Dear design office,

We supply tooling to stamping shops and want a small air-operated angular gripper for our catalogue. It hangs on press transfer bars, takes a steel panel by its edge and carries it to the next die. We expect to sell 2,000 pairs a year. Each pair has one plain clamp with bare ports, and one that arrives with fittings for 6 mm tube and reports its state. It is a middle-priced product.

Our catalogue already promises 1,001 N at 6 bar, both jaws added together, on sheet from 0.6 to 1.5 mm. Each clamp carries 1.9 kg at 4 g. If the air fails, the panel must stay gripped. Open, the jaws must leave 35 mm clear at the middle of the grip. The plain clamp works on flanges only 25 mm wide. The other should spread its grip over at least 20 mm, with a sharper bite available for slippery panels.

Shut, and without fittings, each clamp must fit within 135 mm length and a 55 x 50 mm section. A complete pair may weigh 1.2 kg. A stroke should finish within 0.15 s of the valve switching, and setters will not adjust speeds. Expect oil mist, and knocks from sheet edges.

The clamp bolts by its rear face to our bracket. Seen from the jaw end, from the centre and with x along the wider side, the M6 screws are at (16.5, 10), (16.5, -10) and (-16.5, -10) mm. The 4 mm dowels are at (18.5, 0) and (-16.5, 10). Ports are G1/8, fed from our 5/2 valve with filtered air.

"Open" and "shut" go to a 24 V input card through separate three-pin M8 plugs. "Shut" must not appear while the jaws can still be pushed open.

Regards,
Tooling product manager

The designer's answer:

## What the grip asks of each jaw

The 1,001 N is a sum, so each jaw presses with 500 N. With the grip 26 mm ahead of the pivot, that is 500 × 0.026 = 13 N m per jaw. The load at 4 g is 1.9 × 4 × 9.81 = 75 N. Taking a friction of 0.15 on oiled sheet, the grip holds 1,001 × 0.15 = 150 N, twice the need. Sheet from 0.6 to 1.5 mm moves each jaw by 0.45 mm, or 1.0° at the grip, and the clamp must lock anywhere in that range.

## Force from a small cylinder, kept without air

| Layout | At the brief's limits | Verdict |
|---|---|---|
| Rack and pinions, 20 mm radius | 26 N m / 0.02 m = 1,300 N thrust, so a 53 mm bore at 6 bar; lets go without air | too big |
| Over-centre toggle | small bore, but its dead point suits one sheet thickness | needs resetting |
| Cross pin in a curved slot in each jaw tail | steep part swings the jaw, shallow end wedges it | chosen |

The bore is 25 mm with an 8 mm rod. At 6 bar it gives 264 N shutting and 295 N opening; the seals take about 20 N. A 32 mm bore with the same 3.5 mm walls makes the body 39 mm thick. Shields and screw heads add 11 mm, which uses up the whole 50 mm.

## A ramp that locks over a range

The pin pulls back to shut, so the locking end of the slot lies farthest from the pivot, 29.5 mm away. The ramp is 8 mm long and its wedge angle grows from 4.2 to 5.8°. It turns each jaw by 1.6°, or 1.4 mm across both jaws, which leaves room for play, spring and wear.

With greased steel at 0.12, roller friction counts as 0.12 × 5/8.8 = 0.07 and slider friction, on about half the load, as 0.06. Together they hold a wedge of up to 7.5°, so the ramp locks.

On 0.9 mm sheet each jaw gets 122 N of thrust. The roller force is 122 / (0.084 + 0.13) = 570 N, acting 26 mm from the pivot. After pivot friction about 1,100 N remains for both jaws. On 0.6 mm sheet, with a longer arm and a flatter wedge, it is about 1,230 N, reckoned at the middle of the grip. On 1.5 mm sheet the pin sits nearer the pivot on a steeper wedge, and the estimate falls to 860 N.

Unlocking takes 2 × 570 × (0.13 - 0.084) = 52 N, against 275 N available.

## Two jaws pushing one pin opposite ways

The tails lie either side of an 8 mm driver, so their forces twist the cross pin. A bronze slider at each end, running in a slot in the fork wall, takes 570 × 6.75/12.75 = 300 N. Bending is greatest under the roller: 300 N × 6 mm on a 5 mm pin gives 150 MPa. The sliders have less play than the rod in its guide, so side load stays off the rod.

Roller on ramp is a line contact at about 1,000 MPa (570 N, 4.6 mm long, 4.4 mm radius), so both are hardened.

## Opening far enough

At 50° per jaw the gap is 2 × (26 sin 50° + 0.3 cos 50°) = 40 mm. At 40° it is only 34 mm. The pin needs 17.5 mm of stroke.

## Ends of the stroke

The driver is wider than the rod guide, so it goes in from the fork. A long M5 screw passes through piston and hollow rod into it. Rubber pads on both piston faces stand 0.3 mm above metal bosses, which limits their squash to 20%. Fixed 1 mm airways throttle the air, so there is nothing to adjust.

## Tips, shields and signals

Toothed tips are separate, each on one M8 screw. The narrow tip is 22 mm wide. The wide tips carry teeth about 30 mm apart at the outside, and one can be turned over to grip with two points.

Steel plates shield the fork and trap the pins. On the second clamp an aluminium housing replaces one plate and holds two magnetic switches. A magnet travels with the cross pin, 6.5 mm behind it. The "shut" switch is placed to come on only while the rollers are on the ramp. It comes on at 2.8 mT, 4.5 mm from the magnet, and goes off at 2.4 mT, about 4.8 mm away. Set right at the ramp's end, it would still say "shut" with the rollers 0.3 mm past it, so it sits 0.6 mm further back, and the housing reaches back to cover it.

Sheet of 1.5 mm still gets there. The ramp locks on up to 1.65 mm, and near its end it closes the rear teeth by 0.17 mm for each millimetre of stroke. The pin therefore stops 0.15 / 0.17 = 0.9 mm inside the ramp, 0.3 mm beyond the point where the signal starts. That is only 0.3 × 0.17 = 0.05 mm of thickness: if the sheet is rolled thicker by more than that, or the clamp wears as much, the panel is still gripped but "shut" may stay off. Ordinary rolling tolerance on 1.5 mm sheet is wider than that, so the ramp must be made longer.

## Materials and processes for 2,000 pairs

| Piece | Material | Process, and what it asks |
|---|---|---|
| Body | aluminium 6061-T6 | milled, fine-bored, hard anodised; running holes allow for the coat |
| Jaw | alloy steel 42CrMo4 | investment cast; running faces cut, ramp and pivot hole ground after hardening |
| Tips | tool steel O1 | investment cast; seats milled, hardened, ground to height |
| Impact plate | steel DC01 | stamped and pressed, case hardened; slits as wide as the sheet is thick |
| Pins, rollers | bearing steel 100Cr6 | hardened and ground |
| Sliders | phosphor bronze | milled |
| Jaw driver | alloy steel 42CrMo4 | milled from pre-hardened bar |
| Rod | alloy steel 42CrMo4 | turned, ground, hard chromed |
| Piston, bore plug | aluminium 6061-T6 | turned |
| Shock pads | rubber NBR | die cut |
| Switch housing | aluminium 6061-T6 | milled, clear anodised |

Seals, retaining ring, screws, magnet, switches with moulded leads, and elbows are bought. At 4,000 bodies a year milling is reasonable, and solid bar gives a sound bore. With 8,000 jaws, a wax die pays for the curved outline.

## Assembly and service

1. Rod seal, then piston with rod, from the rear.
2. Driver from the fork; tighten the piston screw with sealing compound.
3. Plug seal, plug and retaining ring.
4. Jaws with tips, pivot pin, cross pin, then rollers and sliders through the wall slots.
5. Plates or housing, switches, elbows.

Leads leave rearward from the housing, away from the jaws. Tips change with one screw. For new seals the piston screw comes out, and its compound is renewed.

## Check against the brief

| Target | Verdict |
|---|---|
| 1,001 N, 0.6 to 1.5 mm | missed on thick sheet: about 1,100 N at 0.9 mm, 860 N at 1.5 mm |
| Grip kept without air | wedge 5.8° at most against 7.5°; to be tested |
| 1.9 kg at 4 g | 860 × 0.15 = 129 N against 75 N on 1.5 mm; friction, and the turning load of an overhanging panel, to be tested |
| 35 mm opening | met, 40 mm |
| 25 mm flange; 20 mm spread; sharper bite | met: 22 mm tip; about 30 mm on teeth, 24 mm on points; reversible tip |
| 135 mm; 55 x 50 mm | 120 mm before the spring, whose room has to be found in the 15 mm left; section met, about 48 x 43.5 mm, screw ends and heads included |
| 1.2 kg a pair | 1.0 to 1.1 kg by estimate, without the spring; to be weighed with it |
| 0.15 s, no adjustment | 17.5 mm at 200 mm/s = 0.09 s, plus filling; to be tested |
| Bracket, ports, tube, plugs | met: three M6 and two 4 mm dowel holes at the brief's centres, G1/8 ports, 6 mm elbows, a three-pin M8 plug for each switch |
| "Shut" only when the jaws cannot be pushed open | met by the sums: on opening, the signal ends 0.6 - 0.3 = 0.3 mm before the rollers leave the ramp. The switch must be set with care, as 1.5 mm sheet has only 0.3 mm of stroke, or 0.05 mm of thickness, to spare on the other side, too little until the ramp is lengthened; both to be tested |
| Oil mist and knocks | hardened shields on three of the pair's four fork walls, an aluminium housing on the fourth; the cam stays open to dirt; to be tested |
| Middle price | not costed; to be worked out for 2,000 pairs a year before release |

The shortfall on thick sheet is the price of a slim body, and a spring ahead of the piston must make it up: pushing toward shut with 50 N, it gives 860 × (244 + 50) / 244 = 1,036 N. That is only 35 N over and rests on a friction of 0.12, so the grip on 1.5 mm sheet must be measured. The spring costs weight, opening thrust and some of the 15 mm of length still free, and lets open jaws swing shut without air, so they must be blocked open before anyone changes tips; its room, life and effect on stroke time have to be worked out. Other weak spots:
- The lock relies on friction. Below about 0.09 the thickest sheet could creep loose and the panel drop. The spring guards against this: even with no friction at all, 50 / (2 × 0.10) = 250 N would stay on each roller. At the tips, with the rollers 22 mm from the pivot, that is 2 × 250 × 22 / 26 = 420 N, which holds 63 N: three times the panel's weight, though the 75 N at 4 g still needs a friction of 0.02 in the clamp.
- "Shut" does not tell empty jaws from a gripped panel, and on thin sheet it comes on just before the teeth bite. We have yet to ask the buyer whether the press senses the panel itself and waits for the bite.
- Only 1 mm of wall separates the port bottoms from the bore. Its roundness has to be measured with the fittings tight.

The model below still has the 8 mm ramp and no spring, and I won't release the clamps until both are put right.

design.py (build123d, millimetres) builds the pieces and their assembly, and ends with product, the parts list, where each made piece names the folder of its shop programs. Its other words: bodies: what moves as one, the first standing still; joins: how the copies of a body hold; joints: a tree, each at 0 in the pose drawn; flexible: thin and springy; stops: copies that meet at the end of a range; followers: pushed along until they touch; cables: drawn only; order: each copy with the way it comes from, and how far; show: about six seconds of the product at work; stands: false if it is held, hung or bolted down; mounted: what a wall, door or bench holds; pushed: stays until it is moved on; part_of: the larger machine; yearly: how many are made in a year; spec: the ratings, loads, sizes and flows of such a product; drives: what moves each axis; tools: tool points with their payload. Part 1 of 2:

FILE: design.py
"""Miniature cam-locking pneumatic sheet clamp, 25 mm bore: one open clamp with narrow tips, one shut with wide tips, elbows and switches.

The piston draws one cross pin along an S-shaped slot in each jaw's tail. Going back it shuts the jaws and
wedges them on a shallow ramp, where they stay without air; going forward it swings the tails out and opens them.
A clamp's own frame: z along the cylinder from the rear face, y along the pins, ports toward -x.
"""
from math import cos, hypot, pi, radians, sin, sqrt, tan

from build123d import *


UP = (Align.CENTER, Align.CENTER, Align.MIN)
DOWN = (Align.CENTER, Align.CENTER, Align.MAX)
RUNNING_PLAY = 0.03  # comes off the pins
SIDE_PLAY = 0.15  # beside the jaw tails

# Mechanism
PIVOT_Z = 82
OPEN_ANGLE = 50
SHUT_ANGLE = -0.45  # empty jaws close past parallel, until their front teeth all but meet
STROKE = 17.5
SHUT_ARM = 29.5  # drive pin to pivot
OPEN_ARM = SHUT_ARM - STROKE
PIN_Z = PIVOT_Z - SHUT_ARM  # drive pin, jaws shut
PIVOT_D = 8
DRIVE_D = 5
CAM_W = 9
CAM_PLAY, SHUT_PLAY = 0.2, 0.04  # the roller's play, and its share on the shutting flank, which alone adds to the tips' gap
CAM_OFFSET = CAM_PLAY / 2 - SHUT_PLAY
# The ramp turns each jaw by 1.6 degrees. With the play of pins and rollers (0.15 mm) and the jaws' spring (0.15 mm) it grips from 0.42 mm
# and locks up to 1.65, so sheet of 0.6 to 1.5 mm leaves room for tolerance and wear. Greased, with a friction of 0.12, 6 bar gives
# 1100 N on 0.9 mm sheet, where all teeth bear, and 860 N on 1.5 mm.
# The wedge angle rises from 4.2 to 5.8 degrees along the ramp; rollers and sliders hold up to 7.5 without air, the seals 1 more.
RAMP_ANGLE, RAMP_L = 4.2, 8  # the self-locking end of the cam slot
CAM_BLEND_R, CAM_STEEPEST = 6, 55  # the swing does not jam below a friction of 0.45
SHUT_OVERRUN, OPEN_OVERRUN = 0.8, 1  # along the slot: the piston stops the stroke, even with its pads squashed

# Body
BODY_W, BODY_T, BODY_L = 45, 32, 93
BODY_EDGE = 0.5
FORK_W, FORK_GAP, FORK_FLOOR, FORK_CORNER_R = 38, 19, 43, 2
WALL = (BODY_T - FORK_GAP) / 2
SHOULDER_Z, SHOULDER_END, SHOULDER_R = 45, 53, 10
TAPER_Z, NOSE_W, NOSE_R = 76.5, 19, 6
GUIDE_W, GUIDE_L, GUIDE_R = 10, STROKE + 11, 2.5  # slider slot in each wall
GUIDE_Z = PIN_Z + STROKE / 2
PIVOT_HOLE_D = 8.02  # the hard coat closes it to size
SCREW_D, SCREW_PITCH, SCREW_L, SCREW_CLEAR = 5, 0.8, 8, 5.5  # DIN 7984 M5 x 8
SCREW_HEAD_D, SCREW_HEAD_H = 8.5, 3.5
SCREW_X = 12.5
SCREW_ROWS = (49, 62.5, 76)
SPARE_ROW = 39
SPARE_THREAD, SPARE_DEPTH = 5.5, 7.5
PORT_D, PORT_PITCH, PORT_CORE, PORT_THREAD, PORT_DEPTH = 9.73, 0.907, 8.8, 7.6, 9  # G1/8, ISO 228: 6.2 of full thread behind a bottoming tap's lead
PORTS = ((3, 12), (-3, 33.5))  # y, z: opening port, shutting port
# The airways are fixed throttles: the jaws settle on the ramp and on the pads without a blow, and the ports need no flow controls.
AIRWAY_D, AIRWAY_DEPTH, AIRWAY_INSET = 1, 11, 1.3  # close to the ends of the bore, where the piston seal never comes
DIMPLE_Z, DIMPLE_D = 22, 3.5
MOUNT_D, MOUNT_PITCH, MOUNT_THREAD, MOUNT_DEPTH = 6, 1, 11, 14  # M6 for the tooling bracket
MOUNTS = ((16.5, 10), (16.5, -10), (-16.5, -10))
DOWEL_D, DOWEL_DEPTH, DOWEL_CORE, DOWEL_CORE_DEPTH = 4.03, 6, 3.8, 7  # the hard coat closes it to 4 H7, for the bracket's two ISO 8734 dowels
DOWELS = ((18.5, 0), (-16.5, 10))
LEAD_IN, EDGE_BREAK, THREAD_MOUTH = 0.4, 0.3, 0.2

# Cylinder: the bore, the rod guide, the slider slots and the pivot holes all run on the body's hard coat, which closes them by 0.025
BORE_D, BORE_START, BORE_END = 25, 7.7, 34
AIRWAYS = ((PORTS[0][0], BORE_START + AIRWAY_INSET), (PORTS[1][0], BORE_END - AIRWAY_INSET))
MOUTH_D = 26
SEAT_L = (MOUTH_D - BORE_D) / 2 / tan(radians(30))  # cone that seats the plug and leads the piston seal in
RING_GROOVE_D, RING_GROOVE_Z, RING_GROOVE_W = 27.2, 1.8, 1.3  # DIN 472 groove for a 26 mm bore
RING_T, RING_B, RING_GAP = 1.2, 2.2, 5
PLUG_GROOVE_D, PLUG_GROOVE_Z, PLUG_GROOVE_W, PLUG_CORD = 28.4, 4, 2, 1.5  # O-ring 26 x 1.5, squeezed 18%
PLUG_Z = RING_GROOVE_Z + RING_GROOVE_W
PLUG_D, PLUG_L = MOUTH_D - 0.05, BORE_START - PLUG_Z
PULLER_D, PULLER_PITCH, PULLER_THREAD, PULLER_DEPTH = 4, 0.7, 4, 5.2  # an M4 screw draws the plug for a seal change
PULLER_BOSS_D, PULLER_BOSS_H = 10, 2.6
ROD_D, ROD_PLAY = 8, 0.06  # the chrome takes up a third of the play
ROD_GUIDE_D = 8.05  # when coated, the rod has more play than the sliders, which therefore take all side load
ROD_LEAD_L, ROD_LEAD_ANGLE = 1.8, 20  # opens the seal's lip as the rod goes in
ROD_SEAL_OD, ROD_SEAL_H, ROD_SEAL_LIP = 14, 2.6, 0.3  # U-cup 8 x 14 x 2.6, squeezed 16%
GLAND_LIP_D, GLAND_LIP, GLAND_LEAD, GLAND_W = 13, 1.2, 0.9, 3  # a mandrel pushes the seal heel first through the 30 degree lead-in
PAD_OD, PAD_T, PAD_VENT = 23, 1.5, 3  # 90 Shore A
BOSS_D, BOSS_H = 16, 1.2  # carries a pad on each piston face, and limits its squash to 20%
PISTON_D = BORE_D - 0.3  # rod and seal carry it clear of the bore
PISTON_Z = BORE_START + PAD_T - BOSS_H
PISTON_L = BORE_END - BORE_START - STROKE - 2 * (PAD_T - BOSS_H)
PISTON_GROOVE_D, PISTON_GROOVE_W, PISTON_RING, PISTON_CORD = 20.8, 3.3, 20, 2.5  # O-ring 20 x 2.5, squeezed 14%
ROD_SOCKET = 2
BOLT_L, BOLT_HEAD, BOLT_SINK, BOLT_CLEAR = 40, 11.2, 1.3, 5.2  # ISO 10642 M5 x 40 at 3 N m; it ends 0.7 short of the drive pin
DRIVER_T, DRIVER_W, DRIVER_L, DRIVER_THREAD = 8, 9, 8.5, 8  # length: rear face to pin
ROD_Z = PISTON_Z + PISTON_L - ROD_SOCKET
ROD_L = PIN_Z - DRIVER_L - ROD_Z
PIN_L = BODY_T - 0.2

# Jaw: x forward from the pivot, y away from the sheet, z across
BLADE_IN, BLADE_OUT = DRIVER_T / 2 + SIDE_PLAY, FORK_GAP / 2 - SIDE_PLAY
HUB_R = 8.5
HUB_GAP = 0.05
HUB_FLAT = 7  # faces the driver when the jaw is open
TAIL_X, TAIL_R = 28.5, 8.5
BLADE_HOLE_AT, BLADE_HOLE_D = (2, 16.5), 4
JAW_L, JAW_BACK, HEAD_W = 38, 22.5, 14.5
HEAD_X, NECK_X = 16, 20  # the blade ends; the head reaches its full width
JAW_CHAMFER, JAW_CORNER_R, JAW_EDGE = 5, 4, 1
THROAT_Y = 9
THROAT_R, HUB_ROOT_R = 7, 0.5  # the throat carries the jaw's whole moment
GRIP_X, SEAT_Y = 26, 13
SEAT_PLAY = 0.2

# Rollers and sliders
ROLLER_D, ROLLER_L = CAM_W - CAM_PLAY, BLADE_OUT - BLADE_IN
SLIDER_W, SLIDER_FLATS, SLIDER_R, SLIDER_L = 8, GUIDE_W - 0.06, 1.5, WALL - 0.2
SLIDER_Y = FORK_GAP / 2 + 0.1
MAGNET_W, MAGNET_L, MAGNET_H, MAGNET_PLAY = 8, 5, 2, 0.1  # glued into a groove, with its poles along the stroke
MAGNET_BEHIND = 6.5  # the drive pin, so that both switches find their places within the housing
ARM_LIFT, ARM_FLOOR, ARM_END = 0.6, 1.1, 1.3  # the arm that carries the magnet, just outside the fork wall
ARM_Z = SLIDER_L + ARM_LIFT
ARM_BACK = MAGNET_BEHIND + MAGNET_L / 2 + ARM_END
MAGNET_SLIDER_L = ARM_Z + ARM_FLOOR + MAGNET_H + MAGNET_PLAY
BLIND_DEPTH, BLIND_CORE, BLIND_CORE_DEPTH = SLIDER_L + 0.3, DRIVE_D - 0.2, SLIDER_L + 0.9  # its pin hole

# Tips: z from the middle of the sheet toward the jaw
TIP_L, TIP_BACK, TIP_FACE, TIP_EDGE = 18, 17.5, 0.3, 0.6  # under load the teeth lie flat on 0.9 mm sheet
ROOT_R = 0.5  # in the corners of both seats
SADDLE_PLAY = 0.4  # beside the jaw's cast head, which must sit on the ground floor alone
SADDLE_W = HEAD_W + 2 * (SADDLE_PLAY + ROOT_R)
TOOTH_PITCH, TOOTH_LAND = 3, 0.5
TIP_SCREW_D, TIP_SCREW_PITCH, TIP_SCREW_L, TIP_SCREW_CLEAR = 8, 1.25, 16, 8.5  # DIN 7984 M8 x 16
TIP_HEAD_D, TIP_HEAD_H = 13, 5
NARROW_W, NARROW_FACE_W, NARROW_BEVEL, NARROW_TOOTH_H = 22, 18, 7, 1.5
NARROW_SEAT, NARROW_BORE = 7.5, TIP_HEAD_D + 2 * ROOT_R
WIDE_W, WIDE_SEAT, WIDE_TOOTH_H, WIDE_ROWS = 32, 6, 2.2, 3
LEDGE_Z, LEDGE = 6, 0.6  # the wings stand out beyond the toothed pads
CONE_Y, CONE_D, CONE_H = 11.8, 7, 4.5
CONE_SEAT = TIP_BACK + CONE_H + TIP_FACE - SEAT_Y  # turned over, the tip has its points where its teeth were
CONE_SCREW_L = 12  # DIN 7984 M8 x 12

# Impact plate: y along the body, z out from the wall
PLATE_T, PLATE_W, PLATE_START, PLATE_END = 2, 38, 36.5, 94
PLATE_REAR_R, PLATE_FRONT_R = 6, 3
ADJUST = 6  # the slots let the plate go so far forward
JOGGLE_Y, JOGGLE_R, JOGGLE_ANGLE = 70, 4, 53  # radius at mid thickness
JOGGLE_H = 2 * JOGGLE_R * (1 - cos(radians(JOGGLE_ANGLE)))
JOGGLE_RUN = 2 * JOGGLE_R * sin(radians(JOGGLE_ANGLE))
RIB_FLOOR_R, RIB_Y = 3.5, 83  # the rib stays on the wall and traps the pivot pin and the slider
SLIT_X, SLIT_W, SLIT_START, SLIT_END = 6.7, PLATE_T, 67.5, 74  # a punch is as wide as the sheet is thick

# Switch housing: axes as for the plate
HOUSING_T, HOUSING_START, HOUSING_TAIL_W, HOUSING_EDGE = 6, 34.5, 26.5, 0.4
EAR_R, EAR_BLEND_R = 7, 5
HOUSING_NOSE_W = 20
HEAD_BORE_D, HEAD_BORE = 9, 3.7
TRACK_PLAY, TRACK_R = 1.3, 3.5  # round the magnet's arm: twice what the housing can shift there on its screws
TRACK_DEPTH = SLIDER_Y + MAGNET_SLIDER_L + 0.1 - BODY_T / 2
C_SLOT_D, C_SLOT_W, C_SLOT_X, C_SLOT_END = 4.2, 3, 10.5, 70.5  # C-slot for a 4 mm round cylinder switch
C_SLOT_OPEN, C_SLOT_RUN_OUT = 63, 6
SWITCH_D, SWITCH_L, SWITCH_RIB, SWITCH_RIB_L, SWITCH_SENSE = 4, 16, 2.8, 10, 14  # it senses so far from its lead end
# The magnet gives 8 mT abreast of a switch and its operating field of 2.8 mT at SWITCH_REACH; the reverse lobe, 1.6 mT, stays under the release field.
# On opening, a signal lasts 0.3 mm longer: "shut" starts SHUT_SIGNAL inside the ramp's end, so that it is gone before the rollers leave the ramp.
SWITCH_REACH, SHUT_SIGNAL, OPEN_SIGNAL = 4.5, 0.6, 0.9
SWITCH_Y = [z - MAGNET_BEHIND - SWITCH_SENSE for z in (PIN_Z + RAMP_L - SHUT_SIGNAL - SWITCH_REACH, PIN_Z + STROKE - OPEN_SIGNAL + SWITCH_REACH)]  # lead ends: shut, open
SWITCH_SCREW_Y, SWITCH_SCREW_D, SWITCH_SCREW_L = 6, 2, 4  # ISO 4026 M2 x 4
LEAD_D = 2.4

# Elbows and plugs
ELBOW_THREAD, ELBOW_HEX, ELBOW_HEX_H, ELBOW_AXIS_H, ELBOW_REACH = 5, 12, 4.5, 14, 20.5
ELBOW_STEM_D, ELBOW_SLEEVE_D, ELBOW_WAY, TUBE_D = 9.5, 12, 4, 6
ELBOW_SWING = 54
ELBOW_PAD, ELBOW_PAD_R, ELBOW_FLATS = 6.5, 1.5, 10.4  # the forged corner has a flat on each side
M8_D, M8_L, GRIP_D, GRIP_L, BOOT_D, BOOT_L = 8, 7, 9, 16, 7, 12  # M8 x 1 plug, IEC 61076-2-104
SHANK_D, SHANK_L, ANCHOR_D, ANCHOR_L = 5, 6, 7, 2  # of the shell, inside the moulding
TAG_L, TAG_D, FLAG_L, FLAG_T, MARKER_L = 6, 3, 6.5, 0.3, 4

LYING_AT, LYING_TURN = (140, -39, BODY_W / 2), 8
PLUGS_AT, PLUG_HEADING = ((202, -13, GRIP_D / 2), (210, -24, GRIP_D / 2)), 75
LEAD_WAYS = (((120, -62, 31.5), (139, -59, 24), (165, -50, 12), (181, -44, 7), (194, -34, 4.5)),
             ((124, -61, 11.5), (136, -59, 10), (156, -55.5, 5), (176, -54, 2), (193, -50, 3), (204, -40, 4.5)))

# Ratings
SUPPLY_BAR = 6
SHUT_THRUST = round(SUPPLY_BAR / 10 * pi / 4 * (BORE_D ** 2 - ROD_D ** 2))
OPEN_THRUST = round(SUPPLY_BAR / 10 * pi / 4 * BORE_D ** 2)
CLAMP_FORCE, PAYLOAD_KG = 1001, 1.9


def polar(length, angle):
    return Vector(length * cos(radians(angle)), length * sin(radians(angle)))


def at_points(sketch, *points):
    """The sketch's corners nearest to these points."""
    return [min(sketch.vertices(), key=lambda v: hypot(v.X - x, v.Y - y)) for x, y in points]


def both_sides(x, y):
    return (x, y), (-x, y)


def body_outline():
    corners = [(BODY_W / 2, 0), (BODY_W / 2, SHOULDER_Z), (FORK_W / 2, SHOULDER_END), (FORK_W / 2, TAPER_Z), (NOSE_W / 2, BODY_L)]
    with BuildSketch() as outline:
        Polygon(*corners, *[(-x, y) for x, y in reversed(corners)], align=None)
        fillet(at_points(outline, *both_sides(*corners[2])), SHOULDER_R)
        fillet(at_points(outline, *both_sides(*corners[4])), NOSE_R)
    return outline.sketch


def guide_outline():
    with BuildSketch() as outline:
        with Locations((0, GUIDE_Z)):
            RectangleRounded(GUIDE_W, GUIDE_L, GUIDE_R)
    return outline.sketch


def drill_form(d, depth, point_angle=140):
    """A drilled hole down from z = 0, with a chamfered mouth and the drill's point."""
    r = d / 2
    with BuildPart() as hole:
        with BuildSketch(Plane.XZ):
            Polygon((0, 0), (0, -depth - r / tan(radians(point_angle / 2))), (r, -depth), (r, -THREAD_MOUTH), (r + THREAD_MOUTH, 0), align=None)
        revolve(axis=Axis.Z)
    return hole.part


def tapped_form(d, pitch, depth, core_depth):
    """A blind tapped hole down from z = 0: the thread at its major diameter, then the tap drill."""
    with BuildPart() as hole:
        add(drill_form(d, depth, 180))
        add(drill_form(d - pitch, core_depth))
    return hole.part


def make_body():
    outline, guide = body_outline(), guide_outline()
    through_hole = drill_form(SCREW_D, WALL, 180)
    spare_hole = tapped_form(SCREW_D, SCREW_PITCH, SPARE_THREAD, SPARE_DEPTH)
    mount_hole = tapped_form(MOUNT_D, MOUNT_PITCH, MOUNT_THREAD, MOUNT_DEPTH)
    dowel_hole, dowel_core = drill_form(DOWEL_D, DOWEL_DEPTH, 180), drill_form(DOWEL_CORE, DOWEL_CORE_DEPTH)
    port = drill_form(PORT_D, PORT_THREAD, 180)
    gland, lip = BORE_END + GLAND_LIP, GLAND_LIP_D / 2
    with BuildPart() as body:
        with BuildSketch(Plane.XZ):
            add(outline)
        extrude(amount=BODY_T / 2, both=True)
        chamfer([e for f in body.faces().filter_by(Axis.Y) for e in f.edges()], BODY_EDGE)
        # fork
        with BuildSketch(Plane.YZ):
            with Locations((0, FORK_FLOOR)):
                RectangleRounded(FORK_GAP, BODY_L, FORK_CORNER_R, align=(Align.CENTER, Align.MIN))
        extrude(amount=BODY_W, both=True, mode=Mode.SUBTRACT)
        # slider slots and pivot hole
        with BuildSketch(Plane.XZ):
            add(guide)
            with Locations((0, PIVOT_Z)):
                Circle(PIVOT_HOLE_D / 2)
        extrude(amount=BODY_T, both=True, mode=Mode.SUBTRACT)
        for wall in WALLS:
            with Locations(wall):
                with Locations(*[p for z in SCREW_ROWS for p in both_sides(SCREW_X, z)]):
                    add(through_hole, mode=Mode.SUBTRACT)
                with Locations(*both_sides(SCREW_X, SPARE_ROW)):
                    add(spare_hole, mode=Mode.SUBTRACT)
                with Locations((0, PIVOT_Z)):
                    Cone(PIVOT_HOLE_D / 2, PIVOT_HOLE_D / 2 + LEAD_IN, LEAD_IN, align=DOWN, mode=Mode.SUBTRACT)
        # cylinder: ring groove, plug seal groove, plug seat, bore, rod seal gland, rod guide
        with BuildSketch(Plane.XZ):
            Polygon((0, 0), (MOUTH_D / 2 + LEAD_IN, 0), (MOUTH_D / 2, LEAD_IN), (MOUTH_D / 2, BORE_START - SEAT_L), (BORE_D / 2, BORE_START),
                    (BORE_D / 2, BORE_END), (lip + GLAND_LEAD * tan(radians(30)), BORE_END), (lip, BORE_END + GLAND_LEAD), (lip, gland),
                    (ROD_GUIDE_D / 2, gland), (ROD_GUIDE_D / 2, FORK_FLOOR + 1), (0, FORK_FLOOR + 1), align=None)
            for d, z, w in ((RING_GROOVE_D, RING_GROOVE_Z, RING_GROOVE_W), (PLUG_GROOVE_D, PLUG_GROOVE_Z, PLUG_GROOVE_W), (ROD_SEAL_OD, gland, GLAND_W)):
                with Locations((0, z)):
                    Rectangle(d / 2, w, align=Align.MIN)
        revolve(axis=Axis.Z, mode=Mode.SUBTRACT)
        with Locations(*[Location((x, y, 0), (180, 0, 0)) for x, y in MOUNTS]):
            add(mount_hole, mode=Mode.SUBTRACT)
        with Locations(*[Location((x, y, 0), (180, 0, 0)) for x, y in DOWELS]):
            add(dowel_hole, mode=Mode.SUBTRACT)
            add(dowel_core, mode=Mode.SUBTRACT)
        with Locations(*PORT_PLACES):
            add(port, mode=Mode.SUBTRACT)
            Cylinder(PORT_CORE / 2, PORT_DEPTH, align=DOWN, mode=Mode.SUBTRACT)
        with Locations(*[Location((-BODY_W / 2, y, z), (0, -90, 0)) for y, z in AIRWAYS]):
            Cylinder(AIRWAY_D / 2, AIRWAY_DEPTH, align=DOWN, mode=Mode.SUBTRACT)
        with Locations(Location((-BODY_W / 2, 0, DIMPLE_Z), (0, -90, 0))):
            Cone(0, DIMPLE_D / 2, DIMPLE_D / 2, align=DOWN, mode=Mode.SUBTRACT)
    return body.part


def cam_path(stock=0):
    """The roller's way through the jaw: locking ramp, blend, and a reverse curve to where the pin stands with the jaw open.
    stock: what the ramp carries for grinding; it runs out on the blend."""
    slope = RAMP_ANGLE - SHUT_ANGLE
    run_out = polar(stock / sin(radians(CAM_STEEPEST - slope)), CAM_STEEPEST)
    shut = polar(SHUT_ARM, 180 - SHUT_ANGLE) - run_out
    with BuildLine() as path:
        ramp = Line(shut - polar(SHUT_OVERRUN, slope), shut + polar(RAMP_L, slope))
        blend = JernArc(ramp @ 1, ramp % 1, CAM_BLEND_R, CAM_STEEPEST - slope)
        if stock:
            Line(blend @ 1, blend @ 1 + run_out)
        swing = TangentArc(blend @ 1 + run_out, polar(OPEN_ARM, 180 - OPEN_ANGLE), tangent=blend % 1)
        Line(swing @ 1, swing @ 1 + (swing % 1) * OPEN_OVERRUN)
    return path.wire()


def cam_outline(width=CAM_W, stock=0):
    """The slot, set off so that its shutting flank lies close to the roller."""
    path = Pos(0, -CAM_OFFSET) * cam_path(stock)
    with BuildSketch() as outline:
        SlotArc(path, width)
    return outline.sketch


def blade_outline():
    """The tail: one arc from the head's back to the lobe round the locking end of the slot."""
    reach = HEAD_X + TAIL_X
    back_r = (reach ** 2 + JAW_BACK ** 2 - TAIL_R ** 2) / (2 * (JAW_BACK - TAIL_R))
    lobe = Vector(-TAIL_X, 0)
    meet = lobe + (lobe - Vector(HEAD_X, JAW_BACK - back_r)).normalized() * TAIL_R
    with BuildSketch() as outline:
        with BuildLine():
            Polyline((HUB_R, 0), (HUB_R, THROAT_Y), (HEAD_X, THROAT_Y), (HEAD_X, JAW_BACK))
            back = TangentArc((HEAD_X, JAW_BACK), meet, tangent=(-1, 0))
            TangentArc(meet, (-TAIL_X, -TAIL_R), tangent=back % 1)
            Line((-TAIL_X, -TAIL_R), (0, -HUB_R))
            RadiusArc((0, -HUB_R), (HUB_R, 0), -HUB_R)
        make_face()
        fillet(at_points(outline, (HUB_R, THROAT_Y)), THROAT_R)
    return outline.sketch


def jaw_shape():
    """The jaw without its seat, slot and holes."""
    blade = blade_outline()
    with BuildPart() as hub:
        with BuildSketch(Plane.XZ.rotated((0, 0, -45))) as section:
            Polygon((0, -BLADE_IN - 1), (HUB_R + 1, -BLADE_IN - 1), (HUB_R + 1, -BLADE_IN), (HUB_R, -BLADE_IN), (HUB_R, -HUB_GAP), (0, -HUB_GAP), align=None)
            fillet(at_points(section, (HUB_R, -BLADE_IN)), HUB_ROOT_R)
        revolve(axis=Axis.Z)
        with BuildSketch(Plane.XZ.rotated((0, 0, 180 - OPEN_ANGLE))) as flat:
            with Locations((HUB_FLAT, -BLADE_IN)):
                Rectangle(HUB_R, BLADE_OUT, align=Align.MIN)
            fillet(at_points(flat, (HUB_FLAT, -BLADE_IN)), HUB_ROOT_R)
        extrude(amount=HUB_R, both=True, mode=Mode.SUBTRACT)
        extrude(blade, amount=BLADE_OUT, both=True, mode=Mode.INTERSECT)
    with BuildPart() as head:
        with BuildSketch() as side:
            Polygon((HEAD_X, THROAT_Y), (JAW_L, THROAT_Y), (JAW_L, JAW_BACK - JAW_CHAMFER), (JAW_L - JAW_CHAMFER, JAW_BACK), (HEAD_X, JAW_BACK), align=None)
            fillet(at_points(side, (JAW_L, JAW_BACK - JAW_CHAMFER), (JAW_L - JAW_CHAMFER, JAW_BACK)), JAW_CORNER_R)
        extrude(amount=HEAD_W / 2, both=True)
        rim = [e for f in head.faces().filter_by(Axis.Z) for e in f.edges() if e.center().X > HEAD_X + 1 and e.center().Y > THROAT_Y + 1]
        fillet(rim, JAW_EDGE)
    with BuildPart() as jaw:
        add(head.part)
        with BuildSketch(Plane.XY.offset(-BLADE_OUT)):
            add(blade)
        extrude(amount=BLADE_OUT + HEAD_W / 2)
        # the head narrows to the blade, and leaves room for the driver and the other jaw
        with BuildSketch(Plane.XZ):
            Polygon((-2 * TAIL_X, -BLADE_IN), (HUB_R, -BLADE_IN), (NECK_X, HEAD_W / 2), (NECK_X, HEAD_W), (-2 * TAIL_X, HEAD_W), align=None)
            Polygon((HEAD_X, -HEAD_W / 2), (HEAD_X - BLADE_OUT + HEAD_W / 2, -BLADE_OUT), (HEAD_X, -BLADE_OUT), align=None)
        extrude(amount=2 * JAW_BACK, both=True, mode=Mode.SUBTRACT)
        add(hub.part)
    return jaw.part


def make_jaw():
    shape, cam = jaw_shape(), cam_outline()
    with BuildPart() as jaw:
        add(shape)
        with BuildSketch():
            add(cam)
            Circle(PIVOT_D / 2)
            with Locations(BLADE_HOLE_AT):
                Circle(BLADE_HOLE_D / 2)
            with Locations((GRIP_X, SEAT_Y)):
                Rectangle(TIP_L + 2 * SEAT_PLAY, SEAT_Y, align=(Align.CENTER, Align.MAX))
        extrude(amount=BODY_T / 2, both=True, mode=Mode.SUBTRACT)
        with Locations(Location((0, 0, -HUB_GAP)), Location((0, 0, -BLADE_OUT), (180, 0, 0))):
            Cone(PIVOT_D / 2, PIVOT_D / 2 + LEAD_IN, LEAD_IN, align=DOWN, mode=Mode.SUBTRACT)
        with Locations(Location((GRIP_X, SEAT_Y, 0), (-90, 0, 0))):
            Cylinder(TIP_SCREW_D / 2, JAW_BACK, align=UP, mode=Mode.SUBTRACT)
    return jaw.part


def tooth_form(height, row_pitch=TOOTH_PITCH):
    """One pyramid tooth, its land at the tip's face."""
    with BuildPart() as tooth:
        with BuildSketch(Plane.XY.offset(TIP_FACE)):
            Rectangle(TOOTH_LAND, TOOTH_LAND)
        with BuildSketch(Plane.XY.offset(TIP_FACE + height)):
            Rectangle(TOOTH_PITCH - 0.2, row_pitch - 0.2)
        loft(ruled=True)
    return tooth.part


def make_narrow_tip(stock=0):
    """stock: what the casting carries on the two seats."""
    tooth, root = tooth_form(NARROW_TOOTH_H), TIP_FACE + NARROW_TOOTH_H
    with BuildPart() as recess:
        Cylinder(NARROW_BORE / 2, NARROW_SEAT - stock, align=UP)
        fillet(recess.edges().sort_by(Axis.Z)[-1], ROOT_R)
    with BuildPart() as tip:
        with BuildSketch(Plane.YZ) as section:
            corners = [(NARROW_FACE_W / 2, root), (NARROW_W / 2, NARROW_BEVEL), (NARROW_W / 2, TIP_BACK), (SADDLE_W / 2, TIP_BACK), (SADDLE_W / 2, SEAT_Y + stock)]
            Polygon(*corners, *[(-y, z) for y, z in reversed(corners)], align=None)
            fillet(at_points(section, *both_sides(*corners[-1])), ROOT_R)
        extrude(amount=TIP_L / 2, both=True)
        chamfer([e for e in tip.edges().filter_by(Axis.Z) if abs(e.center().Y) > NARROW_W / 2 - 0.1], TIP_EDGE)
        grid = GridLocations(TOOTH_PITCH, TOOTH_PITCH, TIP_L // TOOTH_PITCH, NARROW_FACE_W // TOOTH_PITCH)
        with Locations(*[p for p in grid if p.position.length > NARROW_BORE / 2]):
            add(tooth)
        add(recess.part, mode=Mode.SUBTRACT)
        Cylinder(TIP_SCREW_CLEAR / 2, TIP_BACK, align=UP, mode=Mode.SUBTRACT)
    return tip.part


def wide_shape(seat, stock):
    """An H in section: both of its channels fit the jaw's head."""
    pad, root = (WIDE_W - SADDLE_W) / 2, TIP_FACE + WIDE_TOOTH_H
    tooth, middles = tooth_form(WIDE_TOOTH_H, pad / WIDE_ROWS), [(0, side * (WIDE_W - pad) / 2) for side in (1, -1)]
    with BuildPart() as wing:
        Box(TIP_L + 2 * LEDGE, pad, TIP_BACK - LEDGE_Z, align=UP)
        chamfer([*wing.edges().filter_by(Axis.Z), wing.edges().group_by(Axis.Z)[-1].sort_by(Axis.Y)[-1]], TIP_EDGE)
    with BuildPart() as tip:
        with BuildSketch(Plane.YZ) as section:
            corners = [(SADDLE_W / 2, seat - stock), (SADDLE_W / 2, root), (WIDE_W / 2, root), (WIDE_W / 2, LEDGE_Z),
                       (WIDE_W / 2 - TIP_EDGE, TIP_BACK), (SADDLE_W / 2, TIP_BACK), (SADDLE_W / 2, SEAT_Y + stock)]
            Polygon(*corners, *[(-y, z) for y, z in reversed(corners)], align=None)
            fillet(at_points(section, *both_sides(*corners[0]), *both_sides(*corners[-1])), ROOT_R)
        extrude(amount=TIP_L / 2, both=True)
        with Locations(*[Location((x, y, LEDGE_Z), (0, 0, turn)) for (x, y), turn in zip(middles, (0, 180))]):
            add(wing.part)
        with Locations(*middles):
            with GridLocations(TOOTH_PITCH, pad / WIDE_ROWS, TIP_L // TOOTH_PITCH, WIDE_ROWS):
                add(tooth)
        Cylinder(TIP_SCREW_CLEAR / 2, TIP_BACK, align=UP, mode=Mode.SUBTRACT)
    return tip.part


def make_wide_tip(stock=0):
    return wide_shape(WIDE_SEAT, stock)


def make_cone_tip(stock=0):
    """A wide tip that grips with its teeth or, turned over, with two cone points."""
    shape = wide_shape(CONE_SEAT, stock)
    with BuildPart() as tip:
        add(shape)
        with Locations((0, CONE_Y, TIP_BACK), (0, -CONE_Y, TIP_BACK)):
            Cone(CONE_D / 2, TOOTH_LAND / 2, CONE_H, align=UP)
    return tip.part


def plate_outline():
    with BuildSketch() as outline:
        with Locations((0, PLATE_START)):
            Rectangle(PLATE_W, PLATE_END - PLATE_START, align=(Align.CENTER, Align.MIN))
        fillet(at_points(outline, *both_sides(PLATE_W / 2, PLATE_START)), PLATE_REAR_R)
        fillet(at_points(outline, *both_sides(PLATE_W / 2, PLATE_END)), PLATE_FRONT_R)
    return outline.sketch


def plate_slots():
    with BuildSketch() as slots:
        with Locations(*both_sides(SCREW_X, (SCREW_ROWS[0] - ADJUST + SCREW_ROWS[1]) / 2)):
            SlotCenterToCenter(SCREW_ROWS[1] - SCREW_ROWS[0] + ADJUST, SCREW_CLEAR, rotation=90)
    return slots.sketch


def step_section(start, level, first, last, closed_at):
    """One face of the sheet, level above its underside, as it climbs the S-bend at start; closed above or below."""
    lower, upper = JOGGLE_R + PLATE_T / 2 - level, JOGGLE_R - PLATE_T / 2 + level
    with BuildSketch() as section:
        with BuildLine():
            rise = JernArc((start, level), (1, 0), lower, JOGGLE_ANGLE)
            crest = JernArc(rise @ 1, rise % 1, upper, -JOGGLE_ANGLE)
            Polyline(crest @ 1, (last, level + JOGGLE_H), (last, closed_at), (first, closed_at), (first, level), (start, level))
        make_face()
    return section.sketch


def plate_form(level):
    """All that lies under one face of the pressed plate: a joggle, with the rib left at the old level."""
    joggle = step_section(JOGGLE_Y, level, PLATE_START - 10, PLATE_END + 10, -10)
    flank = step_section(RIB_FLOOR_R, level, 0, RIB_FLOOR_R + JOGGLE_RUN + 1, 10)
    across = Plane.XZ.offset(-RIB_Y)
    with BuildPart() as rib:
        with BuildSketch(across):
            add(flank)
        revolve(axis=Axis((0, RIB_Y, 0), (0, 0, 1)), revolution_arc=180)
        with BuildSketch(across):
            add(flank)
            mirror(about=Plane.YZ)
        extrude(amount=RIB_Y - SLIT_START)
    with BuildPart() as form:
        with BuildSketch(Plane.YZ):
            add(joggle)
        extrude(amount=PLATE_W / 2 + 10, both=True)
        add(rib.part, mode=Mode.SUBTRACT)
    return form.part


def make_impact_plate():
    outside, inside, outline, slots = plate_form(PLATE_T), plate_form(0), plate_outline(), plate_slots()
    with BuildPart() as plate:
        with BuildSketch():
            add(outline)
            add(slots, mode=Mode.SUBTRACT)
            with Locations(*both_sides(SLIT_X, (SLIT_START + SLIT_END) / 2)):
                SlotOverall(SLIT_END - SLIT_START, SLIT_W, rotation=90, mode=Mode.SUBTRACT)
        extrude(amount=2 * JOGGLE_H, both=True)
        add(outside, mode=Mode.INTERSECT)
        add(inside, mode=Mode.SUBTRACT)
    return plate.part


def housing_outline():
    ear_y, half = SCREW_ROWS[2], HOUSING_TAIL_W / 2
    ear, nose = Vector(SCREW_X, ear_y), Vector(HOUSING_NOSE_W / 2, BODY_L)
    with BuildSketch() as outline:
        with Locations(*both_sides(SCREW_X, ear_y)):
            Circle(EAR_R)
        reach = (nose - ear).length
        along = (nose - ear).normalized()
        touch = ear + along * (EAR_R ** 2 / reach) + Vector(along.Y, -along.X) * (EAR_R * sqrt(1 - (EAR_R / reach) ** 2))
        corners = [(half, HOUSING_START), (half, ear_y), (touch.X, touch.Y), (nose.X, nose.Y)]
        Polygon(*corners, *[(-x, y) for x, y in reversed(corners)], align=None)
        fillet(at_points(outline, *both_sides(half, ear_y - EAR_R)), EAR_BLEND_R)
        fillet(at_points(outline, *both_sides(nose.X, nose.Y)), NOSE_R)
    return outline.sketch


def track_outline():
    with BuildSketch() as outline:
        with Locations((0, PIN_Z - ARM_BACK - TRACK_PLAY)):
            RectangleRounded(MAGNET_W + 2 * TRACK_PLAY, ARM_BACK + STROKE + SLIDER_W / 2 + 2 * TRACK_PLAY, TRACK_R, align=(Align.CENTER, Align.MIN))
    return outline.sketch


def make_switch_housing():
    outline, track = housing_outline(), track_outline()
    with BuildPart() as housing:
        with BuildSketch():
            add(outline)
        extrude(amount=HOUSING_T)
        chamfer(housing.faces().sort_by(Axis.Z)[-1].edges(), HOUSING_EDGE)
        with BuildSketch():
            add(track)
        extrude(amount=TRACK_DEPTH, mode=Mode.SUBTRACT)
        with Locations(*[(x, y, HOUSING_T) for x, y in both_sides(SCREW_X, SCREW_ROWS[2])]):
            CounterBoreHole(SCREW_CLEAR / 2, HEAD_BORE_D / 2, HEAD_BORE)
        # a C-slot along each edge of the tail
        with Locations(*[Location((x, y, HOUSING_T / 2), (-90, 0, 0)) for x, y in both_sides(C_SLOT_X, HOUSING_START)]):
            Cylinder(C_SLOT_D / 2, C_SLOT_END - HOUSING_START, align=UP, mode=Mode.SUBTRACT)
        with BuildSketch(Plane.XY.offset(HOUSING_T / 2)):
            with Locations(*both_sides(C_SLOT_X + C_SLOT_RUN_OUT, (HOUSING_START + C_SLOT_OPEN) / 2)):
                SlotCenterToCenter(C_SLOT_OPEN - HOUSING_START, 2 * C_SLOT_RUN_OUT, rotation=90)
        extrude(amount=C_SLOT_W / 2, both=True, mode=Mode.SUBTRACT)
    return housing.part


def pin_shape(d):
    with BuildPart() as pin:
        Cylinder((d - RUNNING_PLAY) / 2, PIN_L)
        chamfer(pin.edges().filter_by(GeomType.CIRCLE), LEAD_IN)
    return pin.part


def make_pivot_pin():
    return pin_shape(PIVOT_D)


def make_drive_pin():
    return pin_shape(DRIVE_D)


def make_roller():
    with BuildPart() as roller:
        Cylinder(ROLLER_D / 2, ROLLER_L, align=UP)
        Hole(DRIVE_D / 2)
        chamfer(roller.edges().filter_by(GeomType.CIRCLE), EDGE_BREAK)
    return roller.part


def slider_outline():
    """x across the slot, y along the stroke."""
    with BuildSketch() as outline:
        RectangleRounded(SLIDER_FLATS, SLIDER_W, SLIDER_R)
    return outline.sketch


def arm_outline():
    with BuildSketch() as outline:
        with Locations((0, -ARM_BACK)):
            RectangleRounded(MAGNET_W, ARM_BACK + SLIDER_W / 2, ARM_END / 2, align=(Align.CENTER, Align.MIN))
    return outline.sketch


def make_slider():
    outline = slider_outline()
    with BuildPart() as slider:
        with BuildSketch():
            add(outline)
            Circle(DRIVE_D / 2, mode=Mode.SUBTRACT)
        extrude(amount=SLIDER_L)
        chamfer(slider.faces().sort_by(Axis.Z)[0].edges(), EDGE_BREAK)
    return slider.part


def make_magnet_slider():
    """The slider with a narrower arm on its outer face, which reaches back into the housing's track."""
    outline, arm = slider_outline(), arm_outline()
    with BuildPart() as slider:
        with BuildSketch():
            add(outline)
        extrude(amount=SLIDER_L)
        with BuildSketch(Plane.XY.offset(SLIDER_L)):
            add(outline)
            add(arm, mode=Mode.INTERSECT)
        extrude(amount=ARM_LIFT)
        with BuildSketch(Plane.XY.offset(ARM_Z)):
            add(arm)
        extrude(amount=MAGNET_SLIDER_L - ARM_Z)
        with Locations((0, -MAGNET_BEHIND, ARM_Z + ARM_FLOOR)):
            Box(GUIDE_W, MAGNET_L + MAGNET_PLAY, 2 * MAGNET_H, align=UP, mode=Mode.SUBTRACT)
        Cylinder(DRIVE_D / 2, BLIND_DEPTH, align=UP, mode=Mode.SUBTRACT)
        Cylinder(BLIND_CORE / 2, BLIND_CORE_DEPTH, align=UP, mode=Mode.SUBTRACT)
        chamfer(slider.faces().sort_by(Axis.Z)[0].edges(), EDGE_BREAK)
    return slider.part


def driver_outline():
    with BuildSketch() as outline:
        Circle(DRIVER_W / 2)
        Rectangle(DRIVER_W, DRIVER_L, align=(Align.CENTER, Align.MAX))
    return outline.sketch


def make_jaw_driver():
    outline, tapped = driver_outline(), drill_form(SCREW_D, DRIVER_THREAD, 180)
    with BuildPart() as driver:
        with BuildSketch():
            add(outline)
            Circle(DRIVE_D / 2, mode=Mode.SUBTRACT)
        extrude(amount=DRIVER_T / 2, both=True)
        chamfer([e for f in driver.faces().filter_by(Axis.Z) for e in f.inner_wires()[0].edges()], EDGE_BREAK)
        with Locations(Location((0, -DRIVER_L, 0), (90, 0, 0))):
            add(tapped, mode=Mode.SUBTRACT)
    return driver.part


def make_rod():
    r, bore = (ROD_D - ROD_PLAY) / 2, BOLT_CLEAR / 2
    with BuildPart() as rod:
        with BuildSketch(Plane.XZ):
            Polygon((bore, 0), (r - EDGE_BREAK, 0), (r, EDGE_BREAK), (r, ROD_L - ROD_LEAD_L),
                    (r - ROD_LEAD_L * tan(radians(ROD_LEAD_ANGLE)), ROD_L), (bore, ROD_L), align=None)
        revolve(axis=Axis.Z)
    return rod.part


def make_piston():
    with BuildPart() as piston:
        with Locations((0, 0, BOSS_H)):
            Cylinder(PISTON_D / 2, PISTON_L - 2 * BOSS_H, align=UP)
        chamfer(piston.edges().filter_by(GeomType.CIRCLE), LEAD_IN)
        Cylinder(BOSS_D / 2, PISTON_L, align=UP)
        with BuildSketch(Plane.XZ):
            with Locations((PISTON_GROOVE_D / 2, PISTON_L / 2)):
                Rectangle(PISTON_CORD, PISTON_GROOVE_W, align=(Align.MIN, Align.CENTER))
        revolve(axis=Axis.Z, mode=Mode.SUBTRACT)
        with Locations((0, 0, PISTON_L)):
            Cylinder(ROD_D / 2, ROD_SOCKET, align=DOWN, mode=Mode.SUBTRACT)
        with Locations(Rot(180, 0, 0)):
            CounterSinkHole(BOLT_CLEAR / 2, BOLT_HEAD / 2 + BOLT_SINK, counter_sink_angle=90)
    return piston.part


def make_bore_plug():
    puller_hole = tapped_form(PULLER_D, PULLER_PITCH, PULLER_THREAD, PULLER_DEPTH)
    with BuildPart() as plug:
        with BuildSketch(Plane.XZ):
            Polygon((0, 0), (PLUG_D / 2, 0), (PLUG_D / 2, PLUG_L - SEAT_L), (PLUG_D / 2 - (MOUTH_D - BORE_D) / 2, PLUG_L), (0, PLUG_L), align=None)
        revolve(axis=Axis.Z)
        Cylinder(PULLER_BOSS_D / 2, PULLER_BOSS_H, align=DOWN)
        with Locations(Location((0, 0, -PULLER_BOSS_H), (180, 0, 0))):
            add(puller_hole, mode=Mode.SUBTRACT)
    return plug.part


def make_shock_pad():
    """An open ring, so that air reaches the whole piston face when the pad is seated."""
    with BuildPart() as pad:
        with BuildSketch():
            Circle(PAD_OD / 2)
            Circle(BOSS_D / 2, mode=Mode.SUBTRACT)
            Rectangle(PAD_OD, PAD_VENT, align=(Align.MAX, Align.CENTER), mode=Mode.SUBTRACT)
        extrude(amount=PAD_T)
    return pad.part


# Bought parts
def socket_screw(d, length, head_d, head_h, key):
    with BuildPart() as screw:
        Cylinder(head_d / 2, head_h, align=UP)
        fillet(screw.edges().sort_by(Axis.Z)[-1], 0.08 * head_d)
        Cylinder(d / 2, length, align=DOWN)
        chamfer(screw.edges().sort_by(Axis.Z)[0], 0.1 * d)
        with BuildSketch(Plane.XY.offset(head_h)):
            RegularPolygon(key / 2, 6, major_radius=False)
        extrude(amount=-0.55 * head_h, mode=Mode.SUBTRACT)
    return screw.part


def make_plate_screw():
    return socket_screw(SCREW_D, SCREW_L, SCREW_HEAD_D, SCREW_HEAD_H, 3)


def make_tip_screw():
    return socket_screw(TIP_SCREW_D, TIP_SCREW_L, TIP_HEAD_D, TIP_HEAD_H, 5)


def make_cone_tip_screw():
    return socket_screw(TIP_SCREW_D, CONE_SCREW_L, TIP_HEAD_D, TIP_HEAD_H, 5)


def make_piston_screw():
    cone = (BOLT_HEAD - SCREW_D) / 2
    with BuildPart() as screw:
        Cylinder(SCREW_D / 2, BOLT_L, align=DOWN)
        chamfer(screw.edges().sort_by(Axis.Z)[0], 0.5)
        Cone(SCREW_D / 2, BOLT_HEAD / 2, cone, align=DOWN)
        with BuildSketch():
            RegularPolygon(1.5, 6, major_radius=False)
        extrude(amount=-2.2, mode=Mode.SUBTRACT)
    return screw.part


def make_switch_screw():
    with BuildPart() as screw:
        Cylinder(SWITCH_SCREW_D / 2, SWITCH_SCREW_L, align=DOWN)
        chamfer(screw.edges().sort_by(Axis.Z)[0], 0.24)
        with BuildSketch():
            RegularPolygon(0.45, 6, major_radius=False)
        extrude(amount=-1.2, mode=Mode.SUBTRACT)
    return screw.part


def o_ring(bore, cord):
    with BuildPart() as ring:
        Torus((bore + cord) / 2, cord / 2)
    return ring.part


def make_piston_seal():
    return o_ring(PISTON_RING, PISTON_CORD)


def make_plug_seal():
    return o_ring(MOUTH_D, PLUG_CORD)


def make_rod_seal():
    """Heel on z = 0, lips toward +z, drawn as they stand free."""
    r, big, h, lip = ROD_D / 2, ROD_SEAL_OD / 2, ROD_SEAL_H, ROD_SEAL_LIP
    with BuildPart() as seal:
        with BuildSketch(Plane.XZ):
            Polygon((r + 0.1, 0), (big - 0.1, 0), (big - 0.1, 0.4 * h), (big + lip, 0.85 * h), (big - 0.6, h), ((r + big) / 2, 0.55 * h),
                    (r + 0.6, h), (r - lip, 0.85 * h), (r + 0.1, 0.4 * h), align=None)
        revolve(axis=Axis.Z)
    return seal.part


def make_retaining_ring():
    with BuildPart() as ring:
        Cylinder(RING_GROOVE_D / 2, RING_T, align=UP)
        Hole(RING_GROOVE_D / 2 - RING_B)
        Box(RING_GROOVE_D, RING_GAP, RING_T, align=(Align.MIN, Align.CENTER, Align.MIN), mode=Mode.SUBTRACT)
    return ring.part


def make_magnet():
    with BuildPart() as magnet:
        Box(MAGNET_W, MAGNET_L, MAGNET_H, align=UP)
        chamfer(magnet.edges(), 0.15)
    return magnet.part


def make_elbow():
    """Seats on z = 0; the tube goes in from +x."""
    stem, sleeve, axis = ELBOW_STEM_D / 2, ELBOW_SLEEVE_D / 2, Axis((0, 0, ELBOW_AXIS_H), (1, 0, 0))
    with BuildPart() as elbow:
        with BuildSketch():
            RegularPolygon(ELBOW_HEX / 2, 6, major_radius=False)
        extrude(amount=ELBOW_HEX_H)
        Cone(ELBOW_HEX / 2 + 2 * ELBOW_HEX_H, ELBOW_HEX / 2, ELBOW_HEX_H, align=UP, mode=Mode.INTERSECT)
        Cylinder(PORT_D / 2, ELBOW_THREAD, align=DOWN)
        chamfer(elbow.edges().sort_by(Axis.Z)[0], 0.5)
        Cylinder(stem, ELBOW_AXIS_H, align=UP)
        with Locations((0, 0, ELBOW_AXIS_H)):
            Sphere(stem + 0.3)
        with BuildSketch(Plane.XZ.shift_origin((0, 0, ELBOW_AXIS_H))):
            RectangleRounded(ELBOW_PAD, ELBOW_PAD, ELBOW_PAD_R)
        extrude(amount=ELBOW_FLATS / 2, both=True)
        # neck, sleeve with its seam, and release collar
        with BuildSketch(Plane.XZ.shift_origin((0, 0, ELBOW_AXIS_H))):
            Polygon((0, 0), (ELBOW_REACH, 0), (ELBOW_REACH, sleeve - 0.4), (ELBOW_REACH - 0.4, sleeve), (ELBOW_REACH - 1.4, sleeve), (ELBOW_REACH - 1.4, 4),
                    (ELBOW_REACH - 2.8, 4), (ELBOW_REACH - 2.8, sleeve - 0.7), (ELBOW_REACH - 3.2, sleeve - 0.3), (13, sleeve - 0.3), (12.7, sleeve),
                    (7, sleeve), (5.5, stem - 0.1), (0, stem - 0.1), align=None)
        revolve(axis=axis)
        with Locations((0, 0, ELBOW_AXIS_H + ELBOW_WAY / 2 + 0.3)):
            Cylinder(ELBOW_WAY / 2 + 0.2, 2 * ELBOW_AXIS_H, align=DOWN, mode=Mode.SUBTRACT)
        with Locations(Location((ELBOW_REACH, 0, ELBOW_AXIS_H), (0, 90, 0))):
            Cylinder(ELBOW_WAY / 2, ELBOW_REACH, align=DOWN, mode=Mode.SUBTRACT)
            Cylinder(TUBE_D / 2 + 0.1, 16, align=DOWN, mode=Mode.SUBTRACT)
    return elbow.part


def make_switch():
    """Along y from its lead end; the rib with the clamp screw points to +x."""
    with BuildPart() as switch:
        with BuildSketch(Plane.XZ):
            Circle(SWITCH_D / 2)
        extrude(amount=-SWITCH_L)
        Box(HOUSING_TAIL_W / 2 - C_SLOT_X, SWITCH_RIB_L, SWITCH_RIB, align=(Align.MIN, Align.MIN, Align.CENTER))
        with Locations(Location((0, SWITCH_SCREW_Y, 0), (0, 90, 0))):
            Hole(SWITCH_SCREW_D / 2)
    return switch.part


def plug_shank():
    """The shell's shank, down from z = 0, with the collar that anchors it in the moulding."""
    with BuildPart() as shank:
        Cylinder(SHANK_D / 2, SHANK_L, align=DOWN)
        with Locations((0, 0, -SHANK_L)):
            Cylinder(ANCHOR_D / 2, ANCHOR_L, align=UP)
    return shank.part


def make_plug_grip():
    """The moulded grip and ribbed boot, along z from where the lead enters."""
    shank = plug_shank()
    with BuildPart() as grip:
        with BuildSketch(Plane.XZ):
            Polygon((0, 0), (BOOT_D / 2 - 1, 0), (BOOT_D / 2, 1), (GRIP_D / 2 - 0.4, BOOT_L), (GRIP_D / 2, BOOT_L + 2),
                    (GRIP_D / 2, BOOT_L + GRIP_L - 1), (M8_D / 2, BOOT_L + GRIP_L), (0, BOOT_L + GRIP_L), align=None)
            with Locations(*[(GRIP_D / 2, z) for z in (3, 6, 9)]):
                Rectangle(GRIP_D - BOOT_D + 1.6, 1.2, mode=Mode.SUBTRACT)
        revolve(axis=Axis.Z)
        with Locations((0, 0, BOOT_L + GRIP_L)):
            add(shank, mode=Mode.SUBTRACT)
    return grip.part


def make_plug_shell():
    shank = plug_shank()
    with BuildPart() as shell:
        Cylinder(M8_D / 2, M8_L, align=UP)
        chamfer(shell.edges().sort_by(Axis.Z)[-1], 0.5)
        with Locations((0, 0, M8_L)):
            Cylinder(M8_D / 2 - 1.2, M8_L - 1, align=DOWN, mode=Mode.SUBTRACT)
        with PolarLocations(1.7, 3, angular_range=270):
            Cylinder(0.5, M8_L - 1, align=UP)
        add(shank)
    return shell.part


def lead_sleeve(length):
    with BuildPart() as sleeve:
        Cylinder(TAG_D / 2, length)
        Hole(LEAD_D / 2)
    return sleeve.part


def make_lead_marker():
    return lead_sleeve(MARKER_L)


def make_lead_tag():
    sleeve = lead_sleeve(TAG_L)
    with BuildPart() as tag:
        add(sleeve)
        with Locations((LEAD_D / 2 + 0.1, 0, 0)):
            Box(FLAG_L, FLAG_T, TAG_L, align=(Align.MIN, Align.CENTER, Align.CENTER))
    return tag.part


def point(place, x=0, y=0, z=0):
    return [round(v, 3) for v in (place * Pos(x, y, z)).position]


def way(place, x=0, y=0, z=0):
    return [round(v, 6) for v in (place * Pos(x, y, z)).position - place.position]


def lead_points(switch, middle, plug):
    """Place and direction at each point of a lead, from the switch through its C-slot to the plug."""
    mouth = (HOUSING * Pos(0, HOUSING_START, 0)).position
    back = Vector(way(HOUSING, y=-1))
    clear = switch.position + back * ((mouth - switch.position).dot(back) + 2)
    spots = [clear, *map(Vector, middle), plug.position]
    free = [(b, (c - a).normalized()) for a, b, c in zip(spots, spots[1:], spots[2:])]
    return [(switch.position, back), (clear, back), *free, (plug.position, Vector(way(plug, z=1)))]


def on_lead(spot, side):
    at, along = spot
    return Plane(at, x_dir=along.cross(Vector(0, 0, side)), z_dir=along).location

# Places in a clamp's own frame
WALLS = [Rot(0, 0, turn) * Plane.XZ.offset(BODY_T / 2).location for turn in (0, 180)]  # z out of the wall, y along the body
PORT_PLACES = [Location((-BODY_W / 2, y, z), (0, -90, 0)) for y, z in PORTS]
UPRIGHT = Location()
LYING = Pos(LYING_AT) * Rot(0, 0, LYING_TURN) * Plane((0, 0, 0), x_dir=(0, 0, -1), z_dir=(-1, 0, 0)).location
CLAMPS = [(UPRIGHT, STROKE, OPEN_ANGLE), (LYING, 0, SHUT_ANGLE)]  # place, piston travel, jaw angle
BODIES = [place for place, _, _ in CLAMPS]
PISTONS = [place * Pos(0, 0, travel) for place, travel, _ in CLAMPS]
PINS = [place * Pos(0, 0, PIN_Z) * Rot(90, 0, 0) for place in PISTONS]  # z along the pin
PIN_ENDS = [place * Rot(0, turn, 0) for place in PINS for turn in (180, 0)]  # in the order of the jaws
JAWS = [place * Rot(0, 0, turn) * Plane((0, 0, PIVOT_Z), x_dir=(0, 0, 1), z_dir=(0, -1, 0)).location * Rot(0, 0, angle)
        for place, _, angle in CLAMPS for turn in (0, 180)]  # port side first
TIPS = [place * Pos(GRIP_X, 0, 0) * Rot(-90, 0, 0) for place in JAWS]
PLATES = [UPRIGHT * WALLS[0], UPRIGHT * WALLS[1], LYING * WALLS[0]]
HOUSING = LYING * WALLS[1]
SWITCHES = [HOUSING * Pos(0, y, HOUSING_T / 2) * Rot(0, turn, 0) * Pos(C_SLOT_X + (C_SLOT_D - SWITCH_D) / 2, 0, 0) for y, turn in zip(SWITCH_Y, (0, 180))]

ROLLERS = [place * Pos(0, 0, BLADE_IN) for place in PIN_ENDS]
SLIDERS = [place * Pos(0, 0, SLIDER_Y) for place in PIN_ENDS]
PLUGS = [Plane(at, x_dir=(0, 0, 1), z_dir=polar(1, PLUG_HEADING)).location for at in PLUGS_AT]
LEADS = [lead_points(*ends) for ends in zip(SWITCHES, LEAD_WAYS, PLUGS)]
FLIP = Rot(180, 0, 0)

if __name__ == "__main__":
    body, jaw, narrow_tip, plate, plug = make_body(), make_jaw(), make_narrow_tip(), make_impact_plate(), make_bore_plug()
    piston, rod, driver, pad = make_piston(), make_rod(), make_jaw_driver(), make_shock_pad()
    pivot_pin, drive_pin, roller, slider = make_pivot_pin(), make_drive_pin(), make_roller(), make_slider()
    piston_seal, rod_seal, plug_seal, ring = make_piston_seal(), make_rod_seal(), make_plug_seal(), make_retaining_ring()
    plate_screw, tip_screw, piston_screw, switch_screw = make_plate_screw(), make_tip_screw(), make_piston_screw(), make_switch_screw()
    elbow, switch, grip, shell, tag = make_elbow(), make_switch(), make_plug_grip(), make_plug_shell(), make_lead_tag()
    assembly = Compound(children=[
        *[place * body for place in BODIES],  # Body
        *[place * Pos(0, 0, BORE_END + GLAND_LIP + GLAND_W) * FLIP * rod_seal for place in BODIES],  # Rod seal
        *[place * Pos(0, 0, PLUG_GROOVE_Z + PLUG_GROOVE_W / 2) * plug_seal for place in BODIES],  # Plug seal
        *[place * Pos(0, 0, PLUG_Z) * plug for place in BODIES],  # Bore plug
        *[place * Pos(0, 0, PLUG_Z - RING_T) * ring for place in BODIES],  # Retaining ring
        *[place * Pos(0, 0, PISTON_Z) * piston for place in PISTONS],  # Piston
        *[place * Pos(0, 0, PISTON_Z + PISTON_L / 2) * piston_seal for place in PISTONS],  # Piston seal
        *[place * Pos(0, 0, z) * pad for place in PISTONS for z in (BORE_START, PISTON_Z + PISTON_L - BOSS_H)],  # Shock pad
        *[place * Pos(0, 0, ROD_Z) * rod for place in PISTONS],  # Rod
        *[place * Pos(0, 0, PISTON_Z + BOLT_SINK) * FLIP * piston_screw for place in PISTONS],  # Piston screw
        *[place * driver for place in PINS],  # Jaw driver
        *[place * drive_pin for place in PINS],  # Drive pin
        *[place * roller for place in ROLLERS],  # Roller
        *[SLIDERS[k] * slider for k in (0, 1, 3)],  # Slider
        SLIDERS[2] * make_magnet_slider(),  # Magnet slider-1
        SLIDERS[2] * Pos(0, -MAGNET_BEHIND, ARM_Z + ARM_FLOOR) * make_magnet(),  # Magnet-1
        *[place * Pos(0, 0, PIVOT_Z) * Rot(90, 0, 0) * pivot_pin for place in BODIES],  # Pivot pin
        *[place * jaw for place in JAWS],  # Jaw
        *[place * narrow_tip for place in TIPS[:2]],  # Narrow tip
        TIPS[2] * make_cone_tip(),  # Cone tip-1
        TIPS[3] * make_wide_tip(),  # Wide tip-1
        *[TIPS[k] * Pos(0, 0, seat) * FLIP * tip_screw for k, seat in ((0, NARROW_SEAT), (1, NARROW_SEAT), (3, WIDE_SEAT))],  # Tip screw
        TIPS[2] * Pos(0, 0, CONE_SEAT) * FLIP * make_cone_tip_screw(),  # Cone tip screw-1
        *[place * plate for place in PLATES],  # Impact plate
        *[place * Pos(x, y, PLATE_T) * plate_screw for place in PLATES for row in SCREW_ROWS[:2] for x, y in both_sides(SCREW_X, row)],  # Plate screw
        HOUSING * make_switch_housing(),  # Switch housing-1
        *[HOUSING * Pos(x, y, HOUSING_T - HEAD_BORE) * plate_screw for x, y in both_sides(SCREW_X, SCREW_ROWS[2])],  # Plate screw
        *[place * switch for place in SWITCHES],  # Switch
        *[place * Pos(SWITCH_SCREW_L - C_SLOT_D + SWITCH_D / 2, SWITCH_SCREW_Y, 0) * Rot(0, 90, 0) * switch_screw for place in SWITCHES],  # Switch screw
        *[place * grip for place in PLUGS],  # Plug grip
        *[place * Pos(0, 0, BOOT_L + GRIP_L) * shell for place in PLUGS],  # Plug shell
        *[place * tag for place in (on_lead(LEADS[0][5], 1), on_lead(LEADS[1][6], -1))],  # Lead tag
        on_lead(LEADS[1][3], 1) * make_lead_marker(),  # Lead marker-1
        *[LYING * place * Rot(0, 0, 180 - ELBOW_SWING) * elbow for place in PORT_PLACES],  # Elbow
    ])

NAMES = ("upright", "lying")
JAW_NAMES = [f"{clamp} {side} jaw" for clamp in NAMES for side in ("port", "plain")]
TIP_COPIES = ("Narrow tip-1", "Narrow tip-2", "Cone tip-1", "Wide tip-1")
TIP_SCREW_COPIES = ("Tip screw-1", "Tip screw-2", "Cone tip screw-1", "Tip screw-3")
SLIDER_COPIES = ("Slider-1", "Slider-2", "Magnet slider-1", "Slider-3")


def thread(male, d, pitch, start, end):
    return {"male": male, "d": d, "pitch": pitch, "from": list(start), "to": list(end)}


def put(copies, place, travel, **direction):
    return {"put": copies, "from": way(place, **direction), "travel": travel}
